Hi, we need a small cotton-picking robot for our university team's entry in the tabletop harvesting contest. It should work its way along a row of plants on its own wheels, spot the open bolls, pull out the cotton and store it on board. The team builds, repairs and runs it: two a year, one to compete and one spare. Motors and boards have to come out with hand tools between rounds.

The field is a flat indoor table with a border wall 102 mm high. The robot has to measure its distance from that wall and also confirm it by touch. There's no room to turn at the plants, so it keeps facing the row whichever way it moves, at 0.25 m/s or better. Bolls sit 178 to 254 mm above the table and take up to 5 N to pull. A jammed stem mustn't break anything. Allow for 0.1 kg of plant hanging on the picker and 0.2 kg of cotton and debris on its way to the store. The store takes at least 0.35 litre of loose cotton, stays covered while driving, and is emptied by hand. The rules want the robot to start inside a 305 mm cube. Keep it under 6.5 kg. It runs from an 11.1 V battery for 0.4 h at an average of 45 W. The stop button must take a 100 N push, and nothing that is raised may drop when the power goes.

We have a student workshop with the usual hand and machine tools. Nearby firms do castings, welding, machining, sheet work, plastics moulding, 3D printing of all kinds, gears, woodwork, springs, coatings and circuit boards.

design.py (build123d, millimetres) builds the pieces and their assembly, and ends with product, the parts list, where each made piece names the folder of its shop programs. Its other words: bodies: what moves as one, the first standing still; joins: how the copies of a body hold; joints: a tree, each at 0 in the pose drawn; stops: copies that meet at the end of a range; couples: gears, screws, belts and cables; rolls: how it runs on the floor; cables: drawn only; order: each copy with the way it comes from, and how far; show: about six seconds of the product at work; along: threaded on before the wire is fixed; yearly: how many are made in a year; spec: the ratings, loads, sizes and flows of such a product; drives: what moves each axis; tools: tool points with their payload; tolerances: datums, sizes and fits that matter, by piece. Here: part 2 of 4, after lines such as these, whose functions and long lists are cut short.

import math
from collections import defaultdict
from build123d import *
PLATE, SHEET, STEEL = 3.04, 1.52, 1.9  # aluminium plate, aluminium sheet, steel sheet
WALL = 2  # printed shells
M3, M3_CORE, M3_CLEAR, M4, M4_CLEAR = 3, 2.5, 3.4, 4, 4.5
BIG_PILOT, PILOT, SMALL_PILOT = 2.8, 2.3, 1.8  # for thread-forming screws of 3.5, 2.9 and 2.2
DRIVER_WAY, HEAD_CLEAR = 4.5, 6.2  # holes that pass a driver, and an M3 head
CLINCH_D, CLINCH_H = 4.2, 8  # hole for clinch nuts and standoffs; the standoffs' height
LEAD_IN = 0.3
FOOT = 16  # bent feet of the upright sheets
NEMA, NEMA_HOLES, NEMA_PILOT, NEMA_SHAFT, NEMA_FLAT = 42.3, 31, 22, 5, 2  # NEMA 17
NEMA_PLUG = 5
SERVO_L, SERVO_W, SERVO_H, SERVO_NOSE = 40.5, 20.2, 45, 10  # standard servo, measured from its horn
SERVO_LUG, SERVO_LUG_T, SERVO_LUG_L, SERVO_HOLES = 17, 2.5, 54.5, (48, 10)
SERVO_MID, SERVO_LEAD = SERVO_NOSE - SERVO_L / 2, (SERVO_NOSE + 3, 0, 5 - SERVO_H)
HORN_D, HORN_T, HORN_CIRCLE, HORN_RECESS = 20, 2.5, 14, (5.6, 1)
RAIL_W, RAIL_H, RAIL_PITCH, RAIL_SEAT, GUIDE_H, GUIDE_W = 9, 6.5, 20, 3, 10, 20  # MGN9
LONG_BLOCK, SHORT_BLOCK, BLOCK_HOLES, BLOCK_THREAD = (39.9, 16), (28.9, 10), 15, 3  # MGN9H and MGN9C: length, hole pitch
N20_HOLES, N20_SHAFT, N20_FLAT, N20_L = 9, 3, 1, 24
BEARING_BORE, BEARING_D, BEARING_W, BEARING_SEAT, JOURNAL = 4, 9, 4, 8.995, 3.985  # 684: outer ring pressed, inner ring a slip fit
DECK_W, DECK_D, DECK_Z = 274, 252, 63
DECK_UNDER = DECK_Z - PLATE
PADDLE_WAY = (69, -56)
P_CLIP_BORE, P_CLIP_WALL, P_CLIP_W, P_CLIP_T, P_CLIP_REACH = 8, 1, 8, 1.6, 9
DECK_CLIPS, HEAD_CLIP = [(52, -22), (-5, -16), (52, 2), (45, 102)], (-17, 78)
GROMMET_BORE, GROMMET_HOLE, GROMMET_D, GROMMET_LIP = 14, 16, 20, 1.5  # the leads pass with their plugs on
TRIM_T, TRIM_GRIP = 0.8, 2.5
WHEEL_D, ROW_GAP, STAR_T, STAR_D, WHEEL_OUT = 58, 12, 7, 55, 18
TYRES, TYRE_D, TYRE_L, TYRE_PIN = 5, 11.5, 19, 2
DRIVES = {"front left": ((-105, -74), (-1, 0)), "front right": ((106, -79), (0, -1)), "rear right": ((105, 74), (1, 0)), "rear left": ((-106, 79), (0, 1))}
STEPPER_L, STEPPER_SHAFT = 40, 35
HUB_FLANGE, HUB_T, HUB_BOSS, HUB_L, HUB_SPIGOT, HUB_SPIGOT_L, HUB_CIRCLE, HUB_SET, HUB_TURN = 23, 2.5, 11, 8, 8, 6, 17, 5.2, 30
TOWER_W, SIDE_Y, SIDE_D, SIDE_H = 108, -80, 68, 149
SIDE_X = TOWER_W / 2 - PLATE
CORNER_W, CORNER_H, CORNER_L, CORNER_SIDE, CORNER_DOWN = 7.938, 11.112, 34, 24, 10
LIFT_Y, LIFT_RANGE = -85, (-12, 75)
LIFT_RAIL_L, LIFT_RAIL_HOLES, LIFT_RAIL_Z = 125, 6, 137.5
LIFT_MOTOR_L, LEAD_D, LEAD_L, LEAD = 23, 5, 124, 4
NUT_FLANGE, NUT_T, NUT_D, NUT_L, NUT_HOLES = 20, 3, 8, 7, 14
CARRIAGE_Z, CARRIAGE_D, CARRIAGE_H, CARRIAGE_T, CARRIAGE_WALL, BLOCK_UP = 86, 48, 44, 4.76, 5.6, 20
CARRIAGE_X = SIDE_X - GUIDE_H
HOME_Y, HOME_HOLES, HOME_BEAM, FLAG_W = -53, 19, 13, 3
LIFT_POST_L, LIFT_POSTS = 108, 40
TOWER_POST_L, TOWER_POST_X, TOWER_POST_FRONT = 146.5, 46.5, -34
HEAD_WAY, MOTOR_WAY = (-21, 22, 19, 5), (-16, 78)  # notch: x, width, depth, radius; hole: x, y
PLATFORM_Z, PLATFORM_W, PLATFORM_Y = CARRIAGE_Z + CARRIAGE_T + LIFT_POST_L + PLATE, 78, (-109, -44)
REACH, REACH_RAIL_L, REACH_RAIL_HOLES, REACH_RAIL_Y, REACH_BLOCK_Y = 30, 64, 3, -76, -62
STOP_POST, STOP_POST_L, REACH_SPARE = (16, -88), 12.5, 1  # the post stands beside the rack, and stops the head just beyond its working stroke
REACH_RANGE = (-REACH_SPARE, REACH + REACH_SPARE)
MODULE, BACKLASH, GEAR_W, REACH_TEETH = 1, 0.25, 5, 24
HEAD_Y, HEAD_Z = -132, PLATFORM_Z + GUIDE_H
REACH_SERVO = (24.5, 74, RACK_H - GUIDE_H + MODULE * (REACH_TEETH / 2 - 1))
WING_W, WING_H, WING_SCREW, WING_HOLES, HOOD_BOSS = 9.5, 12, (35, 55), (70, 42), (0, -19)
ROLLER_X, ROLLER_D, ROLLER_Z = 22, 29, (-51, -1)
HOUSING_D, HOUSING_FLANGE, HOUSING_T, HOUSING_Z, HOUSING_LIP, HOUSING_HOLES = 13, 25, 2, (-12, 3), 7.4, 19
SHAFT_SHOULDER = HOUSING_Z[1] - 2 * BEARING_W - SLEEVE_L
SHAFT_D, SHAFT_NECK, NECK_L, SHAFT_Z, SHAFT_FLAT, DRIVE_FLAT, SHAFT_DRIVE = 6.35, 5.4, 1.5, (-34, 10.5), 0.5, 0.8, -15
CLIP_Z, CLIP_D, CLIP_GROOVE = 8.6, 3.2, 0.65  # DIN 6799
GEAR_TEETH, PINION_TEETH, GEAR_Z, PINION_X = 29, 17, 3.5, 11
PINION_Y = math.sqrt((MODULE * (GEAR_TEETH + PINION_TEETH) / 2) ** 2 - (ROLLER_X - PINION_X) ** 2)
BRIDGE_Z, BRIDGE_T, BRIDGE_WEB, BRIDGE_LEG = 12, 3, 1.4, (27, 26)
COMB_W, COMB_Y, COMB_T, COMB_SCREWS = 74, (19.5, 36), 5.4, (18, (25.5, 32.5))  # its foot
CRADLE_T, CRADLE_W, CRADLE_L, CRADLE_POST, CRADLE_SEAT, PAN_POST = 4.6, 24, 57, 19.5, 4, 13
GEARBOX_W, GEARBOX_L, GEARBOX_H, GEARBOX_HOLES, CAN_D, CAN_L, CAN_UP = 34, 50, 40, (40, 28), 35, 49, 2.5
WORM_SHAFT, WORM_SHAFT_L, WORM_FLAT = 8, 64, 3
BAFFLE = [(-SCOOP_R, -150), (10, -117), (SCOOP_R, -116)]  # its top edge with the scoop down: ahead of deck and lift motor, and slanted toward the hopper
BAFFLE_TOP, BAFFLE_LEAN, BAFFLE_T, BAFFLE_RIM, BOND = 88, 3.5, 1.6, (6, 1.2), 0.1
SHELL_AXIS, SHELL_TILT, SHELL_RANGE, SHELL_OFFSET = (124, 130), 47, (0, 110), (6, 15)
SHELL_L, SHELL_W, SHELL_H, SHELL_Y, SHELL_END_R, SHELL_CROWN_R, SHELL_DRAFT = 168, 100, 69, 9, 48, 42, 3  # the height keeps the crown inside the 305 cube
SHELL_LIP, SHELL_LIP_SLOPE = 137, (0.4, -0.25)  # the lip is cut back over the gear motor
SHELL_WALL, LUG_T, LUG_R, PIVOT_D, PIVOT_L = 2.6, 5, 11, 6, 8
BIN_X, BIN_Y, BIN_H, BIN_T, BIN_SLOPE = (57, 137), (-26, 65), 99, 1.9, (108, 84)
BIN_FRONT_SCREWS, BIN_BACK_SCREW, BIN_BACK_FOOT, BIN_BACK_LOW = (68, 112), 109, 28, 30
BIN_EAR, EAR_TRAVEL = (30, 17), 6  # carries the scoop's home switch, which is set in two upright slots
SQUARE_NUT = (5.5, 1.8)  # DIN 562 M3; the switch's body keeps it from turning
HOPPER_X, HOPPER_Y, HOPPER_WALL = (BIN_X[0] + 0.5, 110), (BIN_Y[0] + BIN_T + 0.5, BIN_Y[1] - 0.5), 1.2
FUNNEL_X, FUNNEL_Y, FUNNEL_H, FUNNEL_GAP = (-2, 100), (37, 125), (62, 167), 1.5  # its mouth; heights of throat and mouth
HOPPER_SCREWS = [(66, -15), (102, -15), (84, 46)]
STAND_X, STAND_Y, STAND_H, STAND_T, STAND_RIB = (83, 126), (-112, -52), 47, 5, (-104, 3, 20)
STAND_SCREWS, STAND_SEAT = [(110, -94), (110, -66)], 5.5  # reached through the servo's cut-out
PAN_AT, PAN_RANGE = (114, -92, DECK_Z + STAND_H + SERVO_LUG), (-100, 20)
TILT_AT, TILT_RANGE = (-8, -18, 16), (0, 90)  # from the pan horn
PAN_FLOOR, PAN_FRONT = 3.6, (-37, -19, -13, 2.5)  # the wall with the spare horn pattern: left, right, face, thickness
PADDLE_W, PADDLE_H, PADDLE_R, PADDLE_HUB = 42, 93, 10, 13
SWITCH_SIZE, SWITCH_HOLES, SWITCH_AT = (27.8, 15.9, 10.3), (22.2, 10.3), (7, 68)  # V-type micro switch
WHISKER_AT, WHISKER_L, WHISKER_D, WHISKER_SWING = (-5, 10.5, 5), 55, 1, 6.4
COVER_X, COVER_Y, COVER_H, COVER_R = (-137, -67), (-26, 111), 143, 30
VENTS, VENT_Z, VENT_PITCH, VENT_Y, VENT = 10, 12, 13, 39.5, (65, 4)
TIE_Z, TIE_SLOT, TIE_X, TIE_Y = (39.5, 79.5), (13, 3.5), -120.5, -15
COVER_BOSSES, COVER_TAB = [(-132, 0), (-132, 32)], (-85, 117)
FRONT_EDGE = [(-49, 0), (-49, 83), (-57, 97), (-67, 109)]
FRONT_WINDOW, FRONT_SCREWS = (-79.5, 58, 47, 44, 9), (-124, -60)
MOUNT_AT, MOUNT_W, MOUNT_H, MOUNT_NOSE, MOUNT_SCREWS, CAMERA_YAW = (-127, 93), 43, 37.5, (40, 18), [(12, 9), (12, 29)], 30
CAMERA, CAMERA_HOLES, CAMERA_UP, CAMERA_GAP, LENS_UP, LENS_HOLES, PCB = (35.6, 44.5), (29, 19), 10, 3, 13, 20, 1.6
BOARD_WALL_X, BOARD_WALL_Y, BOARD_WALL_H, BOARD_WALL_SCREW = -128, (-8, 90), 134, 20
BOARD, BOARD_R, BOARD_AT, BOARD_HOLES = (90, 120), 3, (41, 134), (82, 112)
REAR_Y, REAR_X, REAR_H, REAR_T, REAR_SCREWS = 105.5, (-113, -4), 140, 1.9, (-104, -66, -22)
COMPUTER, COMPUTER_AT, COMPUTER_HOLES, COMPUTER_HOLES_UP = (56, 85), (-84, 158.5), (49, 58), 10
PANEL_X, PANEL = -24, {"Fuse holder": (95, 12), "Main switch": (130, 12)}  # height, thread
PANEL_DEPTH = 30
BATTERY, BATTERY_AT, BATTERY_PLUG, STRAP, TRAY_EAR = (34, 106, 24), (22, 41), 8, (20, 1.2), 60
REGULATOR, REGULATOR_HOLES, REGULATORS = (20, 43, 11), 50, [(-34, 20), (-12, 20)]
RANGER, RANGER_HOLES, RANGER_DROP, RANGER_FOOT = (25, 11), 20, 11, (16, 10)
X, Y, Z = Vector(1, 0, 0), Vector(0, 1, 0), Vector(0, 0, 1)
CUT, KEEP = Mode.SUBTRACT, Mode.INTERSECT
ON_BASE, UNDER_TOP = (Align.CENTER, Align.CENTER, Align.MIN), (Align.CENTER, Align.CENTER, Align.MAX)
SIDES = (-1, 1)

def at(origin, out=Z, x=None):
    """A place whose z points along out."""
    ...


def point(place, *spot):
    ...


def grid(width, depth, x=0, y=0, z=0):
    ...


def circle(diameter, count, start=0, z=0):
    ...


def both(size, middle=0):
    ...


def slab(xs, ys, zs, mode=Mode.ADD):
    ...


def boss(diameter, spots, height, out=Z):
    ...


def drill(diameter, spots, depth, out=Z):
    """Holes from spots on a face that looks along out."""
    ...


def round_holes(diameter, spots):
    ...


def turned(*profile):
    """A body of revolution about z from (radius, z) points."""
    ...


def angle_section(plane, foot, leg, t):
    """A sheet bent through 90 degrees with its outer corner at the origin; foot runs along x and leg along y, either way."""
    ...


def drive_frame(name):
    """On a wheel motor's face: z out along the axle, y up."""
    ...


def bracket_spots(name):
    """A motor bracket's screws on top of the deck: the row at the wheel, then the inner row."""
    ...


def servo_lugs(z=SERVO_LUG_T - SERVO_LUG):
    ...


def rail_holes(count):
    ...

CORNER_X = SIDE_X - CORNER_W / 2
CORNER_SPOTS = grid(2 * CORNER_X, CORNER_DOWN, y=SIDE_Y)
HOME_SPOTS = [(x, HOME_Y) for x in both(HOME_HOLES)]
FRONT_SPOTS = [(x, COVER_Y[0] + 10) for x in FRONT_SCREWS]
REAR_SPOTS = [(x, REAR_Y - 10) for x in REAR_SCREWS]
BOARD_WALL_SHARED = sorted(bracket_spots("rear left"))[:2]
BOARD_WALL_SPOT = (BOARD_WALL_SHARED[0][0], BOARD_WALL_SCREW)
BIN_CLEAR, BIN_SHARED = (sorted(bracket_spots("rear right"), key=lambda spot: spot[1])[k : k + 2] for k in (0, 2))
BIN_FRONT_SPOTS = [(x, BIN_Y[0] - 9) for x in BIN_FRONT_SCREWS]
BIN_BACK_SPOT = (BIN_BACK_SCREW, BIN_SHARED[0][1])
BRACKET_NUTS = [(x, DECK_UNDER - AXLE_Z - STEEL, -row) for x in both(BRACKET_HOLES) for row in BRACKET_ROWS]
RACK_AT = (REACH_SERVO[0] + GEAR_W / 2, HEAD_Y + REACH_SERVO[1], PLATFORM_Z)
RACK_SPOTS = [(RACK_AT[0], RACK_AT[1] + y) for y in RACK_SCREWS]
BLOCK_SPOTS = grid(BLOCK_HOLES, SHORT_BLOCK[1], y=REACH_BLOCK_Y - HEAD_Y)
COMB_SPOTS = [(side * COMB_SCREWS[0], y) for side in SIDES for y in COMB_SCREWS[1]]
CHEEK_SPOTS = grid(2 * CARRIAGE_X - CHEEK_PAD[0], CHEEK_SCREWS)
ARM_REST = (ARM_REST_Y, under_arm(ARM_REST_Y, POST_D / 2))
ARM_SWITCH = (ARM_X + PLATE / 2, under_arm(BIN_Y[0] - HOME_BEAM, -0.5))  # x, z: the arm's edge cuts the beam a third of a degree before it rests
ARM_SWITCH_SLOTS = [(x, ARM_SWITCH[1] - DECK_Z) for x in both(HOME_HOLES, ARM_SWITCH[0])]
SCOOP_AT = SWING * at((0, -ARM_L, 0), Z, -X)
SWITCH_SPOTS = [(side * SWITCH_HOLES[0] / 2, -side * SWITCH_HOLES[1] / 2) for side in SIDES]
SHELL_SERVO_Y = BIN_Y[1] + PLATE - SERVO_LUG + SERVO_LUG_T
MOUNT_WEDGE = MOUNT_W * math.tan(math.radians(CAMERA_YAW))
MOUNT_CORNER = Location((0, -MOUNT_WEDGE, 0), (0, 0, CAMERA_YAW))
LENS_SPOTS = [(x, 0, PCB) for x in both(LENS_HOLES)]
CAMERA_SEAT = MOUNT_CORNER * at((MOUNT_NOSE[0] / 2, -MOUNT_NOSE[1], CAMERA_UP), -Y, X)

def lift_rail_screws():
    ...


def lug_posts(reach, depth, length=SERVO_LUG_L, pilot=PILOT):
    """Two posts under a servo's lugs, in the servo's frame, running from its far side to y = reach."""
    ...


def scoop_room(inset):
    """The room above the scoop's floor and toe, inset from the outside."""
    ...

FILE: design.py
def make_scoop_baffle():
    """A clear wall that makes the trough a pocket, and the slide down which it empties; a rim all round is bonded to the trough. In the robot's frame."""
    rim_w, rim_t = BAFFLE_RIM
    with BuildPart() as baffle:
        for front, back in ((-rim_w, 0), (0, BAFFLE_T)):
            with BuildSketch(Plane.XY.offset(BAFFLE_TOP)):
                Polygon(*[(x, y + front) for x, y in BAFFLE], *[(x, y + back) for x, y in BAFFLE[::-1]], align=None)
            extrude(amount=BAFFLE_TOP, dir=(-Z).rotate(Axis.X, BAFFLE_LEAN))
            if front:
                add(SCOOP_AT * scoop_room(WALL + BOND + rim_t), mode=CUT)
        add(SCOOP_AT * scoop_room(WALL + BOND), mode=KEEP)
    return baffle.part


# ---- Shell and bin
def shell_body(inset):
    with BuildPart() as body:
        with BuildSketch(Plane.XY.offset(SHELL_OFFSET[1])):
            with Locations((-SHELL_OFFSET[0] - SHELL_L / 2, 0)):
                RectangleRounded(SHELL_L - 2 * inset, SHELL_W - 2 * inset, SHELL_END_R - inset)
        extrude(amount=SHELL_H - inset, taper=SHELL_DRAFT)
        fillet(edges().group_by(Axis.Z)[-1], SHELL_CROWN_R - inset)
    return body.part


def make_shell():
    """Origin on its hinge; the rim runs toward -x and the crown lies toward +z."""
    end, rim = SHELL_OFFSET
    horn, pivot = SHELL_SERVO_Y - SHELL_Y, BIN_Y[0] + BIN_T + 2 - SHELL_Y
    with BuildPart() as shell:
        add(shell_body(0))
        for y, reach in ((horn, 22), (pivot + LUG_T, 18)):  # hinge lugs
            with BuildSketch(Plane.XZ.offset(-y)):
                Circle(LUG_R)
                Polygon((LUG_R - 2, 0), (-end - reach + 8, rim + 22), (-end - reach - 6, rim + 22), (-end - reach - 6, rim), (-4, 2 - LUG_R), align=None)
            extrude(amount=LUG_T)
        add(shell_body(SHELL_WALL), mode=CUT)
        split(bisect_by=Plane((-end - SHELL_LIP, 0, rim), z_dir=(*SHELL_LIP_SLOPE, 1)))
        drill(M3_CLEAR, [(x, horn, z) for x, z, _ in circle(HORN_CIRCLE, 4, SHELL_TILT)], LUG_T, Y)
        drill(PIVOT_D + 0.3, [(0, pivot + LUG_T, 0)], LUG_T, Y)
        drill(DRIVER_WAY, [(x, pivot + LUG_T, z) for x, z, _ in circle(HORN_CIRCLE, 4, SHELL_TILT)], LUG_T, Y)  # in line with the horn's screws
    return shell.part


def make_pivot_pin():
    r = PIVOT_D / 2
    with BuildPart() as pin:
        turned((M3 / 2, 0), (r - LEAD_IN, 0), (r, LEAD_IN), (r, PIVOT_L - LEAD_IN), (r - LEAD_IN, PIVOT_L), (M3 / 2, PIVOT_L))
    return pin.part


def upright(outline, foot, t=SHEET):
    """A sheet that stands on a bent foot: outline as (x, z), outer face at y = 0, foot toward y = foot."""
    left, right = min(x for x, z in outline), max(x for x, z in outline)
    extrude(angle_section(Plane.YZ.offset(left), foot, max(z for x, z in outline), t), right - left, dir=X)
    with BuildSketch(Plane.XZ) as face:
        Polygon(*outline, align=None)
        fillet(face.vertices().filter_by(lambda v: v.Y > 1), 2)
    extrude(face.sketch, abs(foot), both=True, mode=KEEP)


def make_bin_front():
    """Origin on the deck, on the inner face; the foot points forward."""
    (left, right), (top, low) = both(BIN_EAR[0], ARM_SWITCH[0]), both(-BIN_EAR[1], ARM_SWITCH[1] - DECK_Z)
    ear = [(right, BIN_H), (right, top), (left, top), (left, low), (BIN_X[0], low)]
    hinge_at = Vector(SHELL_AXIS[0], 0, SHELL_AXIS[1] - DECK_Z)
    with BuildPart() as front:
        upright([(BIN_X[0], 0), (BIN_X[1], 0), (BIN_X[1], BIN_SLOPE[1]), (BIN_SLOPE[0] + BIN_H - BIN_SLOPE[1], BIN_SLOPE[1]), (BIN_SLOPE[0], BIN_H), *ear], -FOOT, BIN_T)
        drill(M3_CLEAR, [(x, y - BIN_Y[0] - BIN_T, BIN_T) for x, y in BIN_FRONT_SPOTS], BIN_T)
        drill(M3_CLEAR, [hinge_at], BIN_T, Y)
        drill(DRIVER_WAY, [hinge_at + Vector(x, 0, z) for x, z, _ in circle(HORN_CIRCLE, 4)], BIN_T, Y)  # in line with the horn's screws
        with BuildSketch(Plane.XZ):
            with Locations(*ARM_SWITCH_SLOTS):
                SlotCenterToCenter(EAR_TRAVEL, M3_CLEAR, rotation=90)
        extrude(amount=BIN_T, mode=CUT)
    return front.part


def make_bin_back():
    """Origin on the deck, on the inner face. Notch and lug holes for a standard servo."""
    x, z, post_x = SHELL_AXIS[0], SHELL_AXIS[1] - DECK_Z + SERVO_MID, FUNNEL_X[1] + FUNNEL_GAP
    with BuildPart() as back:
        upright([(BIN_X[0], 0), (BIN_X[1], 0), (BIN_X[1], BIN_H - 10), (post_x, BIN_H - 10), (post_x, BIN_BACK_LOW), (BIN_X[0], BIN_BACK_LOW)], BIN_BACK_FOOT, PLATE)
        with BuildSketch(Plane.XZ):
            with Locations((x + SERVO_W / 2, z)):
                RectangleRounded(2 * SERVO_W + 0.6, SERVO_L + 0.6, 0.8)
        extrude(amount=-PLATE, mode=CUT)
        drill(M3, [(a, PLATE, b) for a, b, _ in grid(*SERVO_HOLES[::-1], x, z)], PLATE, Y)
        drill(M3_CLEAR, [(spot[0], spot[1] - BIN_Y[1], PLATE) for spot in BIN_SHARED + [BIN_BACK_SPOT]], PLATE)
    return back.part


def hopper_body(inset):
    """A tub between the bin's walls and a funnel that rises from it behind the gear motor; with inset, their room."""
    (left, right), (front, back), (throat, mouth) = HOPPER_X, HOPPER_Y, FUNNEL_H
    with BuildPart() as body:
        for z, x, y in ((throat, left, back), (mouth, FUNNEL_X[0], FUNNEL_Y[1])):
            with BuildSketch(Plane.XY.offset(z)):
                with Locations((x + inset, FUNNEL_Y[0] + inset)):
                    Rectangle(FUNNEL_X[1] - x - 2 * inset, y - FUNNEL_Y[0] - 2 * inset, align=Align.MIN)
        loft(ruled=True)
        slab((left + inset, right - inset), (front + inset, back - inset), (WALL if inset else 0, BIN_H))
    return body.part


def make_hopper():
    """The store. The shell is its lid, and it is emptied by hand with the shell open. Origin on the middle of the deck."""
    with BuildPart() as hopper:
        add(hopper_body(0))
        add(hopper_body(HOPPER_WALL), mode=CUT)
        slab((HOPPER_X[0], HOPPER_X[1]), (0, HOPPER_Y[1] - HOPPER_WALL), (BIN_H, FUNNEL_H[1]), CUT)  # room for the right arm and the shut shell
        drill(M3_CLEAR, [(x, y, WALL) for x, y in HOPPER_SCREWS], WALL)
        drill(HEAD_CLEAR, [(x, y, WALL) for x, y, _ in BIN_CLEAR], WALL)
    return hopper.part


# ---- Paddle unit
def make_paddle_stand():
    """Origin on the deck under the pan axis. Cut-out and lug holes for a standard servo."""
    (left, right), (front, back) = [x - PAN_AT[0] for x in STAND_X], [y - PAN_AT[1] for y in STAND_Y]
    web, under, (rib_y, rib_t, rib_h) = left + STAND_T, STAND_H - STAND_T, STAND_RIB
    with BuildPart() as stand:
        with BuildSketch(Plane.XZ.offset(-back)):
            Polygon((left, 0), (right, 0), (right, STAND_T), (web, STAND_T), (web, under), (right, under), (right, STAND_H), (left, STAND_H), align=None)
            fillet(vertices().group_by(Axis.X)[0].sort_by(Axis.Y)[-1], 3)
            fillet(vertices().filter_by(lambda v: abs(v.X - web) < 0.01), 1.5)
        extrude(amount=back - front)
        with BuildSketch(Plane.XZ.offset(PAN_AT[1] - rib_y)):
            Polygon((web, STAND_T), (right - 4, STAND_T), (web, STAND_T + rib_h), align=None)
            Polygon((web, under), (web, under - 14), (web + 14, under), align=None)
        extrude(amount=-rib_t)
        slab((-SERVO_W / 2 - 0.3, right), both(SERVO_L + 0.6, -SERVO_MID), (under, STAND_H), CUT)
        for side in SIDES:  # pads for the lug screws
            slab((-SERVO_W / 2, right), (-SERVO_MID + side * (SERVO_L / 2 + 0.3), -SERVO_MID + side * (SERVO_LUG_L / 2 + 0.5)), (under, under - 3))
        drill(PILOT, [(y, -x, STAND_H) for x, y, _ in servo_lugs()], STAND_T + 3)
        on_deck = lambda spots: [(spot[0] - PAN_AT[0], spot[1] - PAN_AT[1], 0) for spot in spots]
        boss(8, on_deck(STAND_SCREWS), STAND_SEAT)
        drill(M3_CLEAR, on_deck(STAND_SCREWS), STAND_SEAT, -Z)
        drill(HEAD_CLEAR + 0.3, on_deck(bracket_spots("front right")[:2]), STAND_SEAT, -Z)  # the wheel bracket's screws bear on the deck
    return stand.part


PAN_SCREWS = circle(HORN_CIRCLE, 4)[1:]


def make_pan_bracket():
    """Origin on the pan servo's horn."""
    x, y, z = TILT_AT
    floor, (left, right, face, thick) = PAN_FLOOR, PAN_FRONT
    with BuildPart() as posts:
        lug_posts(-z, PAN_POST)
    with BuildPart() as bracket:
        slab(both(SERVO_LUG_L, x + SERVO_MID), (face, HORN_D / 2 + 2), (0, floor))
        boss(HORN_D + 4, [(0, 0, 0)], floor)
        slab((left, right), (face, face + thick), (0, z + SERVO_W / 2))
        add(at(TILT_AT, -Y, X) * posts.part)
        drill(2.5, [((left + right) / 2 + a, face, z + b) for a, b, _ in circle(HORN_CIRCLE - 2, 4) + [(0, 0, 0)]], thick, -Y)
        drill(M3_CLEAR, PAN_SCREWS, floor, -Z)
        drill(HEAD_CLEAR, [(a, b, WALL) for a, b, _ in PAN_SCREWS], z + SERVO_W, -Z)
    return bracket.part


def make_paddle():
    """Origin on the tilt servo's horn."""
    with BuildPart() as paddle:
        with BuildSketch():
            with Locations((-PADDLE_HUB, -PADDLE_HUB)):
                RectangleRounded(PADDLE_W, PADDLE_H, PADDLE_R, align=Align.MIN)
            round_holes(M3_CLEAR, circle(HORN_CIRCLE, 4) + [(0, 0)])
            round_holes(M3, [(SWITCH_AT[0] + x, SWITCH_AT[1] + y) for x, y in SWITCH_SPOTS])
        extrude(amount=PLATE)
    return paddle.part


# ---- Box
def make_box_front():
    """Origin on the deck, on the outer face."""
    left, top = COVER_X[0] + WALL + 0.2, COVER_H - WALL
    x, z, width, height, radius = FRONT_WINDOW
    with BuildPart() as front:
        upright([(left, 0), *FRONT_EDGE, (FRONT_EDGE[-1][0], top), (left, top)], FOOT)
        with BuildSketch(Plane.XZ):
            with Locations((x, z)):
                RectangleRounded(width, height, radius)
            with Locations(*[(TIE_X, tie) for tie in TIE_Z]):
                SlotOverall(*TIE_SLOT)
        extrude(amount=-SHEET, mode=CUT)
        drill(M3_CLEAR, [(MOUNT_AT[0] + a, SHEET, MOUNT_AT[1] + b) for a, b in MOUNT_SCREWS], SHEET, Y)
        drill(M3_CLEAR, [(a, b - COVER_Y[0], SHEET) for a, b in FRONT_SPOTS], SHEET)
    return front.part


def make_board_wall():
    """Origin on the deck, on the outer face; x runs along the robot's y."""
    holes = grid(*BOARD_HOLES, BOARD_AT[0], BOARD_AT[1] - DECK_Z)
    with BuildPart() as wall:
        upright([(BOARD_WALL_Y[0], 0), (BOARD_WALL_Y[1], 0), (BOARD_WALL_Y[1], BOARD_WALL_H), (BOARD_WALL_Y[0], BOARD_WALL_H)], 1 - FOOT)
        with BuildSketch(Plane.XZ):
            with Locations((BOARD_AT[0], BOARD_AT[1] - DECK_Z)):
                RectangleRounded(BOARD[0] - 22, BOARD[1] - 18, 8)
        extrude(amount=SHEET, mode=CUT)
        drill(CLINCH_D, [(a, 0, b) for a, b, _ in holes], SHEET, Y)
        drill(M3_CLEAR, [(spot[1], BOARD_WALL_X - spot[0], SHEET) for spot in BOARD_WALL_SHARED + [BOARD_WALL_SPOT]], SHEET)
    return wall.part


COMPUTER_SPOTS = grid(*COMPUTER_HOLES, COMPUTER_AT[0], COMPUTER_AT[1] + COMPUTER_HOLES_UP)


def make_rear_wall():
    """Origin on the deck, on the outer face."""
    with BuildPart() as wall:
        upright([(REAR_X[0], 0), (REAR_X[1], 0), (REAR_X[1], REAR_H), (REAR_X[0], REAR_H)], -FOOT, REAR_T)
        slab(both(13, -TOWER_POST_X), (0, -FOOT), (0, 3 * REAR_T), CUT)
        with BuildSketch(Plane.XZ):
            with Locations((COMPUTER_AT[0], 44), (COMPUTER_AT[0], COMPUTER_AT[1] + COMPUTER_HOLES_UP - DECK_Z + 2)):
                RectangleRounded(36, 44, 6)
        extrude(amount=REAR_T, mode=CUT)
        drill(CLINCH_D, [(x, 0, z - DECK_Z) for x, z, _ in COMPUTER_SPOTS], REAR_T, Y)
        for z, thread in PANEL.values():
            drill(thread + 0.3, [(PANEL_X, 0, z - DECK_Z)], REAR_T, Y)
        drill(M3_CLEAR, [(x, y - REAR_Y, REAR_T) for x, y in REAR_SPOTS], REAR_T)
    return wall.part


def make_cover():
    """Origin on the deck at its outer front corner; open toward the front plate and the tower."""
    width, depth = COVER_X[1] - COVER_X[0], COVER_Y[1] - COVER_Y[0]
    local = lambda spot, z=0: (spot[0] - COVER_X[0], spot[1] - COVER_Y[0], z)
    with BuildPart() as cover:
        for inset, mode in ((0, Mode.ADD), (WALL, CUT)):
            with BuildSketch():
                Polygon((inset, 0), (width, 0), (width, depth - inset), (inset, depth - inset), align=None)
                fillet(vertices().group_by(Axis.X)[0].sort_by(Axis.Y)[-1], COVER_R - inset)
            extrude(amount=COVER_H - inset, mode=mode)
        with BuildSketch(Plane.YZ):
            with Locations(*[(VENT_Y - COVER_Y[0], VENT_Z + k * VENT_PITCH) for k in range(VENTS)]):
                RectangleRounded(*VENT, 1)
            with Locations(*[(TIE_Y - COVER_Y[0], z) for z in TIE_Z]):
                RectangleRounded(*TIE_SLOT, 1)
        extrude(amount=WALL, mode=CUT)
        slab((WALL, width), both(WALL, SHEET + 1.5), (COVER_H - WALL, COVER_H - WALL - 5))  # ledge that backs the front plate
        for x, y, _ in map(local, COVER_BOSSES):
            slab((1, x + 3.5), both(8, y), (0, 8))
        drill(PILOT, [local(spot) for spot in COVER_BOSSES], 8, -Z)
        slab(both(12, local(COVER_TAB)[0]), (depth, local(COVER_TAB)[1] + 5), (0, 3))
        drill(M3_CLEAR, [local(COVER_TAB, 3)], 3)
    return cover.part


def make_camera_mount():
    """Origin at its lower left corner on the front plate."""
    width, depth = MOUNT_NOSE
    holes = [point(CAMERA_SEAT, x, CAMERA_HOLES[1], 0) for x in both(CAMERA_HOLES[0])]
    view = point(CAMERA_SEAT, Z) - CAMERA_SEAT.position
    with BuildPart() as mount:
        with BuildSketch():
            Polygon((0, 0), (0, -MOUNT_WEDGE), (MOUNT_W - 2, -2 * MOUNT_WEDGE / MOUNT_W), (MOUNT_W - 2, 0), align=None)  # blunt tip
            with Locations(MOUNT_CORNER):
                Rectangle(width, depth, align=(Align.MIN, Align.MAX))
        extrude(amount=MOUNT_H)
        boss(5.5, holes, CAMERA_GAP, view)
        drill(SMALL_PILOT, [hole + view * CAMERA_GAP for hole in holes], 8, view)
        drill(PILOT, [(x, 0, z) for x, z in MOUNT_SCREWS], 10, Y)
        with Locations(MOUNT_CORNER):
            slab((4, width - 4), (-6, -7.2), (MOUNT_H - 8, MOUNT_H), CUT)
            for x in (0, width - 8):
                slab((x, x + 8), (-depth, 5 - depth), (0, CAMERA_UP + 1), CUT)  # room for the header pins
            drill(M3, [(0, -10, z) for z in (MOUNT_H - 5, MOUNT_H - 20)], 2.5, -X)
    return mount.part


def make_carrier_board():
    with BuildPart() as board:
        with BuildSketch():
            RectangleRounded(*BOARD, BOARD_R)
            round_holes(3.2, grid(*BOARD_HOLES))
        extrude(amount=PCB)
    return board.part


# ---- Bought units, modelled to their outside sizes
def stepper(length):
    """Origin on the face; the plug lies on -x."""
    cap = min(8, length / 3)
    with BuildPart() as motor:
        for z, height, corner, size in ((0, cap, 3.5, NEMA), (-cap, length - 2 * cap, 5.5, NEMA - 0.4), (cap - length, cap, 3.5, NEMA)):
            with BuildSketch(Plane.XY.offset(z)):
                Rectangle(size, size)
                chamfer(vertices(), corner)
            extrude(amount=-height)
        boss(NEMA_PILOT, [(0, 0, 0)], 2)
        slab((-NEMA / 2, -NEMA / 2 - NEMA_PLUG), both(16), (1 - length, 7 - length))
        drill(NEMA_SHAFT + 0.1, [(0, 0, 2)], length - 1)
        drill(M3, grid(NEMA_HOLES, NEMA_HOLES), 5)
        drill(5, grid(NEMA_HOLES, NEMA_HOLES, z=-length), 1.5, -Z)
    return motor.part


def make_stepper_shaft():
    with BuildPart() as shaft:
        boss(NEMA_SHAFT, [(0, 0, 4 - STEPPER_L)], STEPPER_L - 4 + STEPPER_SHAFT)
        chamfer(edges().sort_by(Axis.Z)[-1], LEAD_IN)
        slab((NEMA_FLAT, NEMA_SHAFT), both(NEMA_SHAFT), (STEPPER_SHAFT - 20, STEPPER_SHAFT), CUT)
    return shaft.part


def make_lead_screw():
    with BuildPart() as screw:
        boss(LEAD_D, [(0, 0, 4 - LIFT_MOTOR_L)], LIFT_MOTOR_L - 4 + LEAD_L)
        chamfer(edges().sort_by(Axis.Z)[-1], 0.8)
    return screw.part


def make_lift_nut():
    with BuildPart() as nut:
        turned((LEAD_D / 2, -NUT_T), (NUT_FLANGE / 2, -NUT_T), (NUT_FLANGE / 2, 0), (NUT_D / 2, 0), (NUT_D / 2, NUT_L), (LEAD_D / 2, NUT_L))
        drill(M3, circle(NUT_HOLES, 2, 90), NUT_T)
    return nut.part


TYRE_CIRCLE = WHEEL_D - TYRE_D
TYRE_END = math.sqrt((WHEEL_D / 2) ** 2 - (TYRE_L / 2) ** 2) - TYRE_CIRCLE / 2
TYRE_PLACES = [Location((0, 0, row * ROW_GAP / 2), (0, 0, 360 * (k + (row > 0) / 2) / TYRES)) * at((TYRE_CIRCLE / 2, 0, 0), Y) for row in SIDES for k in range(TYRES)]
WHEEL_FACE = (ROW_GAP + STAR_T) / 2


def make_wheel_frame():
    """Two five-armed stars with the rollers' pins; origin in the middle."""
    gap, inner = TYRE_L / 2 + 0.3, TYRE_CIRCLE / 2 - 0.6
    with BuildSketch() as pocket:
        with BuildLine():
            ThreePointArc((inner - TYRE_END, -gap), (inner - TYRE_D / 2, 0), (inner - TYRE_END, gap))
            Polyline((inner - TYRE_END, gap), (WHEEL_D, gap), (WHEEL_D, -gap), (inner - TYRE_END, -gap))
        make_face()
    with BuildPart() as frame:
        Cylinder(HUB_FLANGE / 2, ROW_GAP)
        for row in SIDES:
            start = 180 * (row > 0) / TYRES
            with BuildSketch(Plane.XY.offset(row * ROW_GAP / 2)):
                Circle(STAR_D / 2)
                with PolarLocations(0, TYRES, start):
                    add(pocket.sketch, mode=CUT)
            extrude(amount=STAR_T / 2, both=True)
            heads = circle(TYRE_CIRCLE + 2, TYRES, start + 180 / TYRES, row * WHEEL_FACE)
            boss(4, heads, 0.8, Z * row)
            drill(2, [(x, y, z + row * 0.8) for x, y, z in heads], 1.5, Z * row)
        with Locations(*TYRE_PLACES):
            Cylinder(TYRE_PIN / 2, TYRE_L + 2)
        drill(HUB_SPIGOT, [(0, 0, WHEEL_FACE)], 2 * WHEEL_FACE)
        drill(2.5, circle(HUB_CIRCLE, 3, HUB_TURN + 60, WHEEL_FACE), 6)
    return frame.part


def make_wheel_roller():
    with BuildPart() as tyre:
        with BuildSketch(Plane.XZ):
            with BuildLine():
                ThreePointArc((TYRE_END, -TYRE_L / 2), (TYRE_D / 2, 0), (TYRE_END, TYRE_L / 2))
                Polyline((TYRE_END, TYRE_L / 2), (TYRE_PIN / 2 + 0.05, TYRE_L / 2), (TYRE_PIN / 2 + 0.05, -TYRE_L / 2), (TYRE_END, -TYRE_L / 2))
            make_face()
        revolve(axis=Axis.Z)
    return tyre.part


def rail(length, count):
    """MGN9 rail along x, standing on z = 0."""
    with BuildPart() as bar:
        Box(length, RAIL_W, RAIL_H, align=ON_BASE)
        for side in SIDES:
            slab(both(length), (side * (RAIL_W / 2 - 0.8), side * RAIL_W), (3.6, 5.2), CUT)
        drill(6, [(x, 0, RAIL_H) for x in rail_holes(count)], RAIL_H - RAIL_SEAT)
        drill(3.5, [(x, 0, RAIL_H) for x in rail_holes(count)], RAIL_H)
    return bar.part


def guide_block(length, pitch):
    """MGN9 block, in its rail's frame."""
    with BuildPart() as block:
        slab(both(length - 10), both(GUIDE_W), (2, GUIDE_H))
        slab(both(length), both(GUIDE_W - 0.6), (2, GUIDE_H - 0.4))
        slab(both(length), both(RAIL_W + 0.1), (0, RAIL_H + 0.05), CUT)
        for side in SIDES:
            slab(both(length), (side * (RAIL_W / 2 - 0.7), side * (RAIL_W / 2 + 1)), (3.65, 5.15))
        drill(M3, grid(pitch, BLOCK_HOLES, z=GUIDE_H), BLOCK_THREAD)
    return block.part


def make_servo():
    """Origin on the horn's face; the case runs toward -x."""
    with BuildPart() as servo:
        with BuildSketch(Plane.XY.offset(-SERVO_H)):
            with Locations((SERVO_MID, 0)):
                RectangleRounded(SERVO_L, SERVO_W, 1.5)
        extrude(amount=SERVO_H - 8)
        chamfer(edges().group_by(Axis.Z)[-1], 1)
        with BuildSketch(Plane.XY.offset(-SERVO_LUG)):
            with Locations((SERVO_MID, 0)):
                RectangleRounded(SERVO_LUG_L, SERVO_W - 1.6, 2)
            round_holes(4, servo_lugs())
        extrude(amount=SERVO_LUG_T)
        boss(13, [(0, 0, -8)], 2)
        boss(4, [SERVO_LEAD], 3, -X)
        drill(6.1, [(0, 0, -6)], 10)
    return servo.part


def make_servo_horn():
    with BuildPart() as horn:
        turned((0, -15.5), (3, -15.5), (3, -5.7), (4.5, -5.7), (4.5, -HORN_T), (HORN_D / 2, -HORN_T), (HORN_D / 2, 0), (HORN_RECESS[0] / 2, 0),
               (HORN_RECESS[0] / 2, -HORN_RECESS[1]), (0, -HORN_RECESS[1]))
        drill(M3, circle(HORN_CIRCLE, 4), HORN_T)
    return horn.part


def make_roller_motor():
    """N20 gearmotor; origin on its face."""
    with BuildPart() as motor:
        slab(both(12), both(10), (0, -9))
        with BuildSketch(Plane.XY.offset(-9)):
            Circle(6)
            Rectangle(14, 10, mode=KEEP)
        extrude(amount=9 - N20_L)
        boss(4, [(0, 0, 0)], 0.7)
        drill(N20_SHAFT + 0.1, [(0, 0, 0.7)], 8)
        drill(1.6, [(x, 0, 0) for x in both(N20_HOLES)], 2.5)
    return motor.part


def make_roller_motor_shaft():
    with BuildPart() as shaft:
        boss(N20_SHAFT, [(0, 0, -7)], 17)
        slab((N20_FLAT, N20_SHAFT), both(N20_SHAFT), (2, 10), CUT)
    return shaft.part


def make_worm_gearmotor():
    """Origin in the middle of the output shaft, which lies along x."""
    with BuildPart() as motor:
        Box(GEARBOX_W, GEARBOX_L, GEARBOX_H)
        fillet(edges().filter_by(Axis.X), 2)
        boss(CAN_D - 3, [(0, GEARBOX_L / 2, CAN_UP)], 1, Y)
        boss(CAN_D, [(0, GEARBOX_L / 2 + 1, CAN_UP)], CAN_L - 1, Y)
        fillet(edges().sort_by(Axis.Y)[-1], 1.5)
        drill(WORM_SHAFT + 0.1, [(GEARBOX_W / 2, 0, 0)], GEARBOX_W, X)
        for side in SIDES:
            drill(M4, [(side * GEARBOX_W / 2, y, z) for y, z, _ in grid(*GEARBOX_HOLES)], 6, X * side)
    return motor.part


def make_worm_shaft():
    with BuildPart() as shaft:
        Cylinder(WORM_SHAFT / 2, WORM_SHAFT_L)
        chamfer(edges().filter_by(GeomType.CIRCLE), 0.5)
        for side in SIDES:
            slab((WORM_FLAT, WORM_SHAFT), both(WORM_SHAFT), (side * (GEARBOX_W / 2 + 2), side * WORM_SHAFT_L), CUT)
    return shaft.part


def make_feeler_switch():
    """Origin in the middle of the face that lies on the paddle."""
    length, height, thick = SWITCH_SIZE
    x, y, z = WHISKER_AT
    with BuildPart() as switch:
        with BuildSketch():
            Rectangle(length, height)
            fillet(vertices().group_by(Axis.Y)[0] + [vertices().group_by(Axis.Y)[-1].sort_by(Axis.X)[0]], 2)
            round_holes(3.1, SWITCH_SPOTS)
        extrude(amount=thick)
        for tab in (-1, 4):
            slab((-length / 2, -length / 2 - 9), both(0.8, tab), both(4.8, z))
        slab((-11, -2), (-height / 2, -height / 2 - 1.5), both(4.8, z))
        for side in SIDES:
            slab(both(4, x), (height / 2, y + 1.5), both(1.2, z + side * 2.2))
        drill(WHISKER_D + 0.1, [(x, y, thick)], thick - 1)
    return switch.part


def make_whisker():
    with BuildPart() as whisker:
        Cylinder(WHISKER_D / 2, 5.6)
        Cylinder(1.2, 3)
        boss(WHISKER_D, [(0, 0, 0)], WHISKER_L, X)
    return whisker.part


def make_home_switch():
    with BuildPart() as switch:
        with BuildSketch():
            SlotOverall(HOME_HOLES + 6.4, 6.4)
            round_holes(3.2, [(x, 0) for x in both(HOME_HOLES)])
        extrude(amount=2)
        slab(both(12.6), both(6.4), (0, 16))
        slab(both(5), both(6.4), (8, 16), CUT)
    return switch.part


def make_camera():
    """Origin on the back of its board, looking along z."""
    width, height = CAMERA
    with BuildPart() as camera:
        with BuildSketch():
            RectangleRounded(width, height, 2)
            round_holes(2.8, [(x, CAMERA_HOLES[1]) for x in both(CAMERA_HOLES[0])])
            round_holes(1.9, [(x, LENS_UP) for x in both(LENS_HOLES)])
        extrude(amount=PCB)
        slab(both(14), both(14, -6), (PCB, 3))
        slab(both(7.5), (-height / 2, 5 - height / 2), (PCB, 4.2))
        for x in both(width - 4):
            slab(both(2.6, x), (0.5 - height / 2, -1.4), (PCB, 10))
            boss(0.8, [(x, 1.8 - height / 2 + 2.54 * k, 0) for k in range(8)], 6, -Z)
    return camera.part

def make_lens():
    """M12 lens in its holder."""
    with BuildPart() as lens:
        turned((0, PCB), (7, PCB), (7, 15), (6, 15), (6, 19), (7, 19), (7, 28), (6.5, 28.5), (5, 28.5), (5, 28), (0, 28))
        slab(both(16), both(16), (PCB, 5.5))
        slab(both(LENS_HOLES), both(3), (PCB, 4.5))
        boss(4, LENS_SPOTS, 3.5)
        drill(1.6, LENS_SPOTS, 3.5, -Z)
    return lens.part


def make_computer():
    """Origin under the middle of its board; the sockets lie toward -y."""
    width, length = COMPUTER
    with BuildPart() as computer:
        with BuildSketch():
            RectangleRounded(width, length, 3)
            round_holes(2.7, grid(*COMPUTER_HOLES, y=COMPUTER_HOLES_UP))
        extrude(amount=PCB)
        for x, size, height in ((-19, 13, 16), (-1, 13, 16), (17.5, 16, 13.5)):
            slab(both(size, x), (-length / 2 - 2, 17 - length / 2), (PCB, height))
        slab(both(5, COMPUTER_HOLES[0] / 2), both(50.8, COMPUTER_HOLES_UP), (PCB, 10))
        slab(both(15, 4), both(15, 13), (PCB, 9))
    return computer.part


def make_range_sensor():
    with BuildPart() as sensor:
        with BuildSketch():
            RectangleRounded(*RANGER, 2)
            round_holes(2.6, [(x, 0) for x in both(RANGER_HOLES)])
        extrude(amount=PCB)
        slab(both(5), both(2.5, 2), (PCB, 3))
        slab(both(10), (-RANGER[1] / 2, -1.5), (PCB, 5))
    return sensor.part


def make_battery():
    with BuildPart() as battery:
        Box(*BATTERY, align=ON_BASE)
        fillet(edges().filter_by(Axis.Y), 2)
        slab(both(16), both(16, BATTERY[1] / 2 - 8), (BATTERY[2], BATTERY[2] + BATTERY_PLUG))
    return battery.part


def make_battery_strap():
    height = PLATE + WALL + BATTERY[2]
    with BuildPart() as strap:
        with BuildSketch(Plane.XZ):
            with Locations((0, height / 2)):
                RectangleRounded(BATTERY[0] + 2 * STRAP[1], height + 2 * STRAP[1], STRAP[1])
                Rectangle(BATTERY[0], height, mode=CUT)
        extrude(amount=STRAP[0] / 2, both=True)
    return strap.part


def make_regulator():
    with BuildPart() as regulator:
        with BuildSketch():
            RectangleRounded(10, REGULATOR_HOLES + 8, 3)
            round_holes(M3_CLEAR, [(0, y) for y in both(REGULATOR_HOLES)])
        extrude(amount=2)
        Box(*REGULATOR, align=ON_BASE)
    return regulator.part


def panel_part(thread, *head):
    """A switch or holder through a panel: origin on the panel's outer face, head as (radius, z)."""
    with BuildPart() as part:
        turned((0, -PANEL_DEPTH), (thread / 2 - 1, -PANEL_DEPTH), (thread / 2 - 1, -14), (thread / 2, -14), (thread / 2, 0), (thread / 2 + 2, 0), (thread / 2 + 2, 2), *head)
    return part.part


def hexagon(across, depth, z):
    with BuildSketch(Plane.XY.offset(z)) as socket:
        RegularPolygon(across / 2, 6, major_radius=False)
    return socket.sketch, depth


SCREW_HEADS = {("ISO7380", 3): (5.7, 1.65, 2), ("ISO7380", 4): (7.6, 2.2, 2.5), ("ISO4762", 1.6): (3, 1.6, 1.5), ("ISO4762", 2.5): (4.5, 2.5, 2), ("ISO4762", 3): (5.5, 3, 2.5)}


def make_screw(standard, d, length):
    head, height, key = SCREW_HEADS[standard, d]
    with BuildPart() as screw:
        with BuildSketch(Plane.XZ):
            with BuildLine():
                Polyline((0, height), (0, -length), (0.38 * d, -length), (d / 2, 0.12 * d - length), (d / 2, 0), (head / 2, 0), (head / 2, 0.15 * height))
                if standard == "ISO7380":
                    ThreePointArc((head / 2, 0.15 * height), (0.38 * head, 0.68 * height), (0.22 * head, height))
                    Line((0.22 * head, height), (0, height))
                else:
                    Polyline((head / 2, 0.15 * height), (head / 2, 0.9 * height), (0.45 * head, height), (0, height))
            make_face()
        revolve(axis=Axis.Z)
        extrude(*hexagon(key, -0.55 * height, height), mode=CUT)
    return screw.part


def make_tapping_screw(d, length):
    head, height = {2.2: (4.2, 1.8), 2.9: (5.5, 2.4), 3.5: (6.6, 2.9)}[d]
    with BuildPart() as screw:
        turned((0, -length), (0.1 * d, -length), (d / 2, 0.8 * d - length), (d / 2, 0), (head / 2, 0), (head / 2, 0.55 * height), (0.33 * head, height), (0, height))
        for xs, ys in ((both(d), both(0.2 * d)), (both(0.2 * d), both(d))):
            slab(xs, ys, (0.5 * height, height), CUT)
    return screw.part


def make_set_screw(d, length):
    with BuildPart() as screw:
        turned((0, -length), (0.38 * d, -length), (d / 2, 0.12 * d - length), (d / 2, 0), (0, 0))
        extrude(*hexagon(d / 2, -0.4 * length, 0), mode=CUT)
    return screw.part


def make_nut(d, across, height):
    with BuildPart() as nut:
        extrude(*hexagon(across, height, 0))
        drill(d, [(0, 0, height)], height)
    return nut.part


def make_square_nut():
    across, height = SQUARE_NUT
    with BuildPart() as nut:
        Box(across, across, height, align=ON_BASE)
        drill(M3, [(0, 0, height)], height)
    return nut.part


def make_ring(bore, outside, height):
    with BuildPart() as ring:
        turned((bore / 2, 0), (outside / 2, 0), (outside / 2, height), (bore / 2, height))
    return ring.part


def make_grommet(panel):
    """Origin on the panel's top face."""
    bore, groove, rim = GROMMET_BORE / 2, GROMMET_HOLE / 2, GROMMET_D / 2
    with BuildPart() as grommet:
        turned((bore, GROMMET_LIP), (rim, GROMMET_LIP), (rim, 0), (groove, 0), (groove, -panel), (rim, -panel), (rim, -panel - GROMMET_LIP), (bore, -panel - GROMMET_LIP))
        fillet(edges().group_by(Axis.Z)[0] + edges().group_by(Axis.Z)[-1], 0.8)
    return grommet.part


def make_edge_trim():
    """A channel that grips the edge of the tower top's notch; origin in the notch's mouth, on the top face."""
    _, width, depth, radius = HEAD_WAY
    with BuildPart() as trim:
        for grow, low, high, mode in ((TRIM_GRIP, -SHEET - TRIM_T, TRIM_T, Mode.ADD), (-TRIM_T, -SHEET - TRIM_T, TRIM_T, CUT)):
            with BuildSketch(Plane.XY.offset(low)):
                RectangleRounded(width + 2 * grow, 2 * (depth + grow), radius + grow)
            extrude(amount=high - low, mode=mode)
        with BuildSketch():
            Rectangle(2 * width, 4 * depth)
            RectangleRounded(width, 2 * depth, radius, mode=CUT)
        extrude(amount=-SHEET, mode=CUT)
        split(bisect_by=Plane.ZX)
    return trim.part


def make_clinch_nut():
    with BuildPart() as nut:
        turned((M3 / 2, -0.9), (CLINCH_D / 2, -0.9), (CLINCH_D / 2, 0), (3.15, 0), (3.15, 1.5), (M3 / 2, 1.5))
    return nut.part


P_CLIP_EYE = Vector(P_CLIP_REACH, 0, P_CLIP_BORE / 2 + P_CLIP_WALL)


def make_cable_clip():
    """Origin under its screw; the cables run along y."""
    with BuildPart() as clip:
        slab((-P_CLIP_W / 2, P_CLIP_REACH), both(P_CLIP_W), (0, P_CLIP_T))
        boss(P_CLIP_BORE + 2 * P_CLIP_WALL - 0.1, [P_CLIP_EYE - Y * P_CLIP_W / 2], P_CLIP_W, Y)
        drill(P_CLIP_BORE, [P_CLIP_EYE + Y * P_CLIP_W / 2], P_CLIP_W, Y)
        drill(M3_CLEAR, [(0, 0, P_CLIP_T)], P_CLIP_T)
    return clip.part


def make_e_clip():
    with BuildPart() as clip:
        with BuildSketch():
            Circle(3.5)
            Circle(CLIP_D / 2, mode=CUT)
            Rectangle(7, 2.7, align=(Align.MIN, Align.CENTER), mode=CUT)
        extrude(amount=0.6)
    return clip.part


# ---- Where each copy stands, which body carries it, and the order in which they go together
PLACES, BODIES, JOINS, JOINTS, COUPLES, MOTORS = defaultdict(list), defaultdict(list, frame=[]), [], [], [], []


def fit(piece, body, *places):
    """Notes copies of a piece and gives their names."""
    first = len(PLACES[piece]) + 1
    PLACES[piece] += places
    names = [f"{piece}-{first + k}" for k in range(len(places))]
    BODIES[body] += names
    return names


def turn_with(place, way):
    return point(place, way) - place.position


def put(copies, way, travel=20):
    return {"put": copies, "from": tuple(way), "travel": travel}


def screws(piece, body, spots, out=Z, frame=Location()):
    """The step that drives screws whose heads bear at spots and look along out, both given in frame."""
    length = float(piece.rpartition("x")[2])
    return put(fit(piece, body, *[frame * at(spot, out) for spot in spots]), turn_with(frame, out), length + 2)


def clinched(piece, body, place, *rows):
    """The steps that press clinch nuts into a bracket on the bench; each row is (spots, out) in the bracket's frame."""
    bracket, = fit(piece, body, place)
    steps = [put([bracket], Z)]
    for spots, out in rows:
        nuts = fit("Clinch nut", body, *[place * at(spot, out) for spot in spots])
        JOINS.extend([nut, bracket, "press"] for nut in nuts)  # the sheet flows into the nut's groove
        steps.append(put(nuts, turn_with(place, out), 3))
    return steps


def group(name, steps, way, travel):
    return [{"group": name, "steps": steps}, put(["@" + name], way, travel)]


def level(spots, z):
    return [(spot[0], spot[1], z) for spot in spots]


def cable_clip(body, place, screw, way):
    """The steps that fit a P-clip and its screw."""
    return [put(fit("Cable clip", body, place), way, 12), screws(screw, body, [(0, 0, P_CLIP_T)], Z, place)]


def hinge(name, on, moves, place, **more):
    JOINTS.append({"name": name, "type": "hinge", "on": on, "moves": moves, "at": tuple(place.position), "axis": tuple(turn_with(place, Z)), **more})


def servo(name, on, moves, place):
    """A standard servo and its horn; gives both copies."""
    return fit(name, on, place) + fit(name + " horn", moves, place)


def drive(joint, by, rated, peak, speed, **more):
    MOTORS.append({"joint": joint, "by": by, "rated": rated, "peak": peak, "speed": speed, **more})


SERVO_RATED, SERVO_PEAK, SERVO_SPEED = 0.7, 2.1, 375
ROLLER_PEAK = 0.28  # at the bridge's limit of 0.49 A; the motor's gears then bear 0.18 N m
ORDER = [put(fit("Deck", "frame", Location((0, 0, DECK_Z))), Z), put(fit("Deck grommet", "frame", Location((*PADDLE_WAY, DECK_Z))), Z)]

# Lift
lift_motor = at((0, LIFT_Y, DECK_UNDER), Z, -Y)
carriage_at = Location((0, LIFT_Y, CARRIAGE_Z))
lift_unit = fit("Lift motor", "frame", lift_motor) + fit("Lead screw", "lead screw", lift_motor) + fit("Lift nut", "carriage", carriage_at)
ORDER += [put(lift_unit, -Z, LEAD_L + 5), screws("Nylon patch screw M3x6", "frame", grid(NEMA_HOLES, NEMA_HOLES, y=LIFT_Y, z=DECK_Z)),
          put(fit("Home switch", "frame", Location((0, HOME_Y, DECK_Z))), Z), screws("Screw M3x5", "frame", level(HOME_SPOTS, DECK_Z + 2)),
          put(fit("Corner block", "frame", *[Location((side * CORNER_X, SIDE_Y, DECK_Z + CORNER_H / 2)) for side in SIDES]), Z),
          screws("Screw M3x8", "frame", level(CORNER_SPOTS, DECK_UNDER), -Z)]
side_screws = lambda side, z: screws("Screw M3x8", "frame", [(side * TOWER_W / 2, y, z) for y in both(CORNER_SIDE, SIDE_Y)], X * side)
carriage_steps = [put(fit("Carriage", "carriage", carriage_at), Z)]
for side, hand in zip(SIDES, ("left", "right")):
    rail_at = at((side * SIDE_X, LIFT_Y, LIFT_RAIL_Z), X * -side, Z)
    block_at = at((side * SIDE_X, LIFT_Y, CARRIAGE_Z + BLOCK_UP), X * -side, Z)
    side_steps = [put(fit("Side plate", "frame", at((side * (SIDE_X + PLATE / 2), SIDE_Y, DECK_Z), X, Y)), X * side), put(fit("Lift rail", "frame", rail_at), X * -side),
                  screws("Cap screw M3x6", "frame", [(x, 0, RAIL_SEAT) for x in lift_rail_screws()], Z, rail_at)]
    if hand == "right":
        arm_rest, = fit("Stop post", "frame", at((TOWER_W / 2, *ARM_REST), X))
        side_steps += [put([arm_rest], X), screws("Nylon patch screw M3x10", "frame", [(SIDE_X, *ARM_REST)], -X)]
    ORDER += group(f"{hand} side", side_steps, X * side, 20) + [side_screws(side, DECK_Z + CORNER_H / 2)]
    carriage_steps += group(f"{hand} guide", [put(fit("Carriage cheek", "carriage", carriage_at * at((side * CARRIAGE_X, 0, CARRIAGE_T), Z, X * -side)), Z), put(fit("Lift block", "carriage", block_at), X * side),
                                              screws("Screw M3x8", "carriage", grid(LONG_BLOCK[1], BLOCK_HOLES, z=GUIDE_H + CARRIAGE_WALL), Z, block_at)], Z, 20)
carriage_steps += [screws("Tapping screw 2.9x13", "carriage", CHEEK_SPOTS, -Z, carriage_at)]
carriage_steps += [put(fit("Lift post", "carriage", *[carriage_at * Location(spot) for spot in grid(LIFT_POSTS, LIFT_POSTS, z=CARRIAGE_T)]), Z),
                   screws("Screw M3x10", "carriage", grid(LIFT_POSTS, LIFT_POSTS), -Z, carriage_at)]
ORDER += group("carriage", carriage_steps, Z, SIDE_H) + [screws("Screw M3x8", "carriage", circle(NUT_HOLES, 2, 90, CARRIAGE_T), Z, carriage_at)]
ORDER += [put(fit("Corner block", "frame", *[Location((side * CORNER_X, SIDE_Y, DECK_Z + SIDE_H - CORNER_H / 2)) for side in SIDES]), Z)]
ORDER += [side_screws(side, DECK_Z + SIDE_H - CORNER_H / 2) for side in SIDES]
JOINTS.append({"name": "lift", "type": "slide", "on": "frame", "moves": "carriage", "at": tuple(carriage_at.position), "axis": tuple(Z), "range": LIFT_RANGE})  # without power, the motor's detent torque holds it
hinge("lead screw", "frame", "lead screw", lift_motor)
COUPLES.append({"follows": "lead screw", "drive": "lift", "ratio": -360 / LEAD, "between": lift_unit[1:], "unit": True})
drive("lift", lift_unit[:2], 40, 70, 30)

# Platform
reach_rail = at((0, REACH_RAIL_Y, PLATFORM_Z), Z, Y)
reach_stop, = fit("Stop post", "carriage", Location((*STOP_POST, PLATFORM_Z)))
ORDER += group("platform", [
    put(fit("Platform", "carriage", Location((0, LIFT_Y, PLATFORM_Z))), Z), put([reach_stop], Z),
    put(fit("Rack", "carriage", Location(RACK_AT)), Z), screws("Nylon patch screw M3x10", "carriage", level(RACK_SPOTS + [STOP_POST], PLATFORM_Z - PLATE), -Z),
    put(fit("Reach rail", "carriage", reach_rail), Z), screws("Cap screw M3x6", "carriage", [(x, 0, RAIL_SEAT) for x in rail_holes(REACH_RAIL_HOLES)], Z, reach_rail),
    put(fit("Reach block", "head", at((0, REACH_BLOCK_Y, PLATFORM_Z), Z, Y)), Y, 35)], Z, 20)
ORDER += [screws("Screw M3x8", "carriage", grid(LIFT_POSTS, LIFT_POSTS, y=LIFT_Y, z=PLATFORM_Z))]

# Head
head = Location((0, HEAD_Y, HEAD_Z))
head_steps = [put(fit("Head plate", "head", head), Z)]
bridge_steps, roller_steps = [put(fit("Motor bridge", "head", head), Z)], []
for side, hand in zip(SIDES, ("left", "right")):
    body, rotor = f"{hand} roller", f"{hand} roller motor"
    mesh = math.degrees(math.atan2(PINION_Y, side * (PINION_X - ROLLER_X)))
    axle = head * Location((side * ROLLER_X, 0, 0))
    spun = axle * Rotation(0, 0, mesh)
    motor_at = head * at((side * PINION_X, PINION_Y, BRIDGE_Z), -Z, X)
    pinion_at = head * Location((side * PINION_X, PINION_Y, GEAR_Z), (0, 0, mesh))
    housing, = fit("Bearing housing", "head", axle)
    seats = [axle * Location((0, 0, z)) for z in (SHAFT_SHOULDER, HOUSING_Z[1] - BEARING_W)]
    outer, inner = fit("Bearing outer ring", "head", *seats), fit("Bearing inner ring", body, *seats)
    shaft, = fit("Roller shaft", body, spun)
    gear, = fit("Roller gear", body, spun * Location((0, 0, GEAR_Z)))
    clip, = fit("E-clip", body, spun * Location((0, 0, CLIP_Z)))
    between = seats[0] * Location((0, 0, BEARING_W))
    head_steps += group(f"{hand} spindle", [put([housing], Z), put([outer[0], inner[0]], Z), put([shaft], -Z, 30), put(fit("Bearing spacer", body, between), Z),
                                            put(fit("Bearing sleeve", "head", between), Z), put([outer[1], inner[1]], Z)], -Z, 20)
    head_steps += [screws("Nylon patch screw M3x5", "head", circle(HOUSING_HOLES, 2, 90, -HOUSING_T), -Z, axle), put([gear], Z), put([clip], turn_with(spun, -X), 8)]
    motor = fit("Roller motor", "head", motor_at) + fit("Roller motor shaft", rotor, at(motor_at.position, -Z, turn_with(pinion_at, X)))
    pinion, = fit("Roller pinion", rotor, pinion_at)
    bridge_steps += [put(motor, Z), screws("Nylon patch cap screw M1.6x3", "head", [(x, 0, BRIDGE_WEB) for x in both(N20_HOLES)], Z, motor_at), put([pinion], -Z)]
    roller_steps += [put(fit(f"{hand.capitalize()} roller", body, spun), -Z, 40), screws("Nylon patch screw M3x10", body, [(0, 0, SHAFT_Z[0] - 3)], -Z, spun)]
    JOINS += [[ring, housing, "press"] for ring in outer] + [[clip, shaft, "snap"]]
    hinge(body, "head", body, head * at((side * ROLLER_X, 0, 0), Z * -side))
    hinge(rotor, "head", rotor, head * at((side * PINION_X, PINION_Y, GEAR_Z), Z * -side))
    COUPLES.append({"follows": rotor, "drive": body, "ratio": -GEAR_TEETH / PINION_TEETH, "between": [pinion, gear]})
    drive(body, motor, 0.12, ROLLER_PEAK, 385)
mirrored = lambda spot, z: [(side * spot[0], spot[1], z) for side in SIDES]
head_steps += group("roller drive", bridge_steps, Z, 20) + [screws("Screw M3x12", "head", mirrored(BRIDGE_LEG, BRIDGE_Z), Z, head)] + roller_steps
head_steps += [put(fit("Comb", "head", head), Y, 40), screws("Screw M3x8", "head", level(COMB_SPOTS, -COMB_T), -Z, head),
               put(fit("Hood", "head", head), Z, 45), screws("Screw M3x12", "head", mirrored(WING_SCREW, WING_H), Z, head), screws("Tapping screw 2.9x9.5", "head", [(*HOOD_BOSS, 0)], -Z, head)]
reach_servo = head * at(REACH_SERVO, X, Y)
reach_unit = servo("Reach servo", "head", "reach pinion", reach_servo)
head_clip = head * at((*HEAD_CLIP, PLATE), Z, -X)
ORDER += group("head", head_steps + cable_clip("head", head_clip, "Screw M3x5", Z), Z, 70)
ORDER += [put(fit("Servo cradle", "head", reach_servo), Z, 45), screws("Screw M3x10", "head", level(BLOCK_SPOTS, PLATE + CRADLE_T), Z, head),
          put(reach_unit, Z, 30), screws("Tapping screw 3.5x9.5", "head", servo_lugs(), Z, reach_servo),
          put(fit("Reach pinion", "reach pinion", reach_servo), X), screws("Nylon patch screw M3x8", "reach pinion", circle(HORN_CIRCLE, 2, z=GEAR_W), Z, reach_servo)]
JOINTS.append({"name": "reach", "type": "slide", "on": "carriage", "moves": "head", "at": (0, REACH_BLOCK_Y, PLATFORM_Z + RAIL_H), "axis": tuple(-Y), "range": REACH_RANGE})
hinge("reach pinion", "head", "reach pinion", reach_servo)
COUPLES.append({"follows": "reach pinion", "drive": "reach", "ratio": math.degrees(2 / (MODULE * REACH_TEETH)), "between": ["Reach pinion-1", "Rack-1"]})
drive("reach", reach_unit, 50, 150, 75)

# Wheel motors on their brackets, and the paddle's stand
for name in DRIVES:
    ORDER += group(f"{name} bracket", clinched("Motor bracket", "frame", drive_frame(name), (BRACKET_NUTS, -Y)), -Z, 20)
ORDER += [screws("Screw M3x8", "frame", bracket_spots("front left") + bracket_spots("front right") + sorted(bracket_spots("rear left"))[2:] + BIN_CLEAR),
          put(fit("Paddle stand", "frame", Location((*PAN_AT[:2], DECK_Z))), Z), screws("Nylon patch screw M3x8", "frame", level(STAND_SCREWS, DECK_Z + STAND_SEAT))]
for name in DRIVES:
    frame = drive_frame(name)
    motor = fit("Wheel motor", "frame", frame) + fit("Wheel motor shaft", f"{name} wheel", frame * Rotation(0, 0, HUB_TURN))
    ORDER += [put(motor, turn_with(frame, -Z), STEPPER_SHAFT + 2), screws("Nylon patch screw M3x6", "frame", grid(NEMA_HOLES, NEMA_HOLES, z=STEEL), Z, frame)]
    drive(f"{name} wheel", motor, 0.31, 0.42, 600)

# Box walls, boards and supply
board_at = at((BOARD_WALL_X + CLINCH_H, *BOARD_AT), X, Y)
computer_at = at((COMPUTER_AT[0], REAR_Y - CLINCH_H, COMPUTER_AT[1]), -Y, X)
board_posts = fit("Board standoff", "frame", *[board_at * Location(spot) for spot in grid(*BOARD_HOLES, z=-CLINCH_H)])
computer_posts = fit("Computer standoff", "frame", *[at((x, REAR_Y, z), -Y) for x, z, _ in COMPUTER_SPOTS])
JOINS += [[standoff, "Board wall-1", "press"] for standoff in board_posts] + [[standoff, "Rear wall-1", "press"] for standoff in computer_posts]  # self-clinching
ORDER += group("board wall", [put(fit("Board wall", "frame", at((BOARD_WALL_X, 0, DECK_Z), Z, Y)), Z), put(board_posts, -X)], Z, 20)
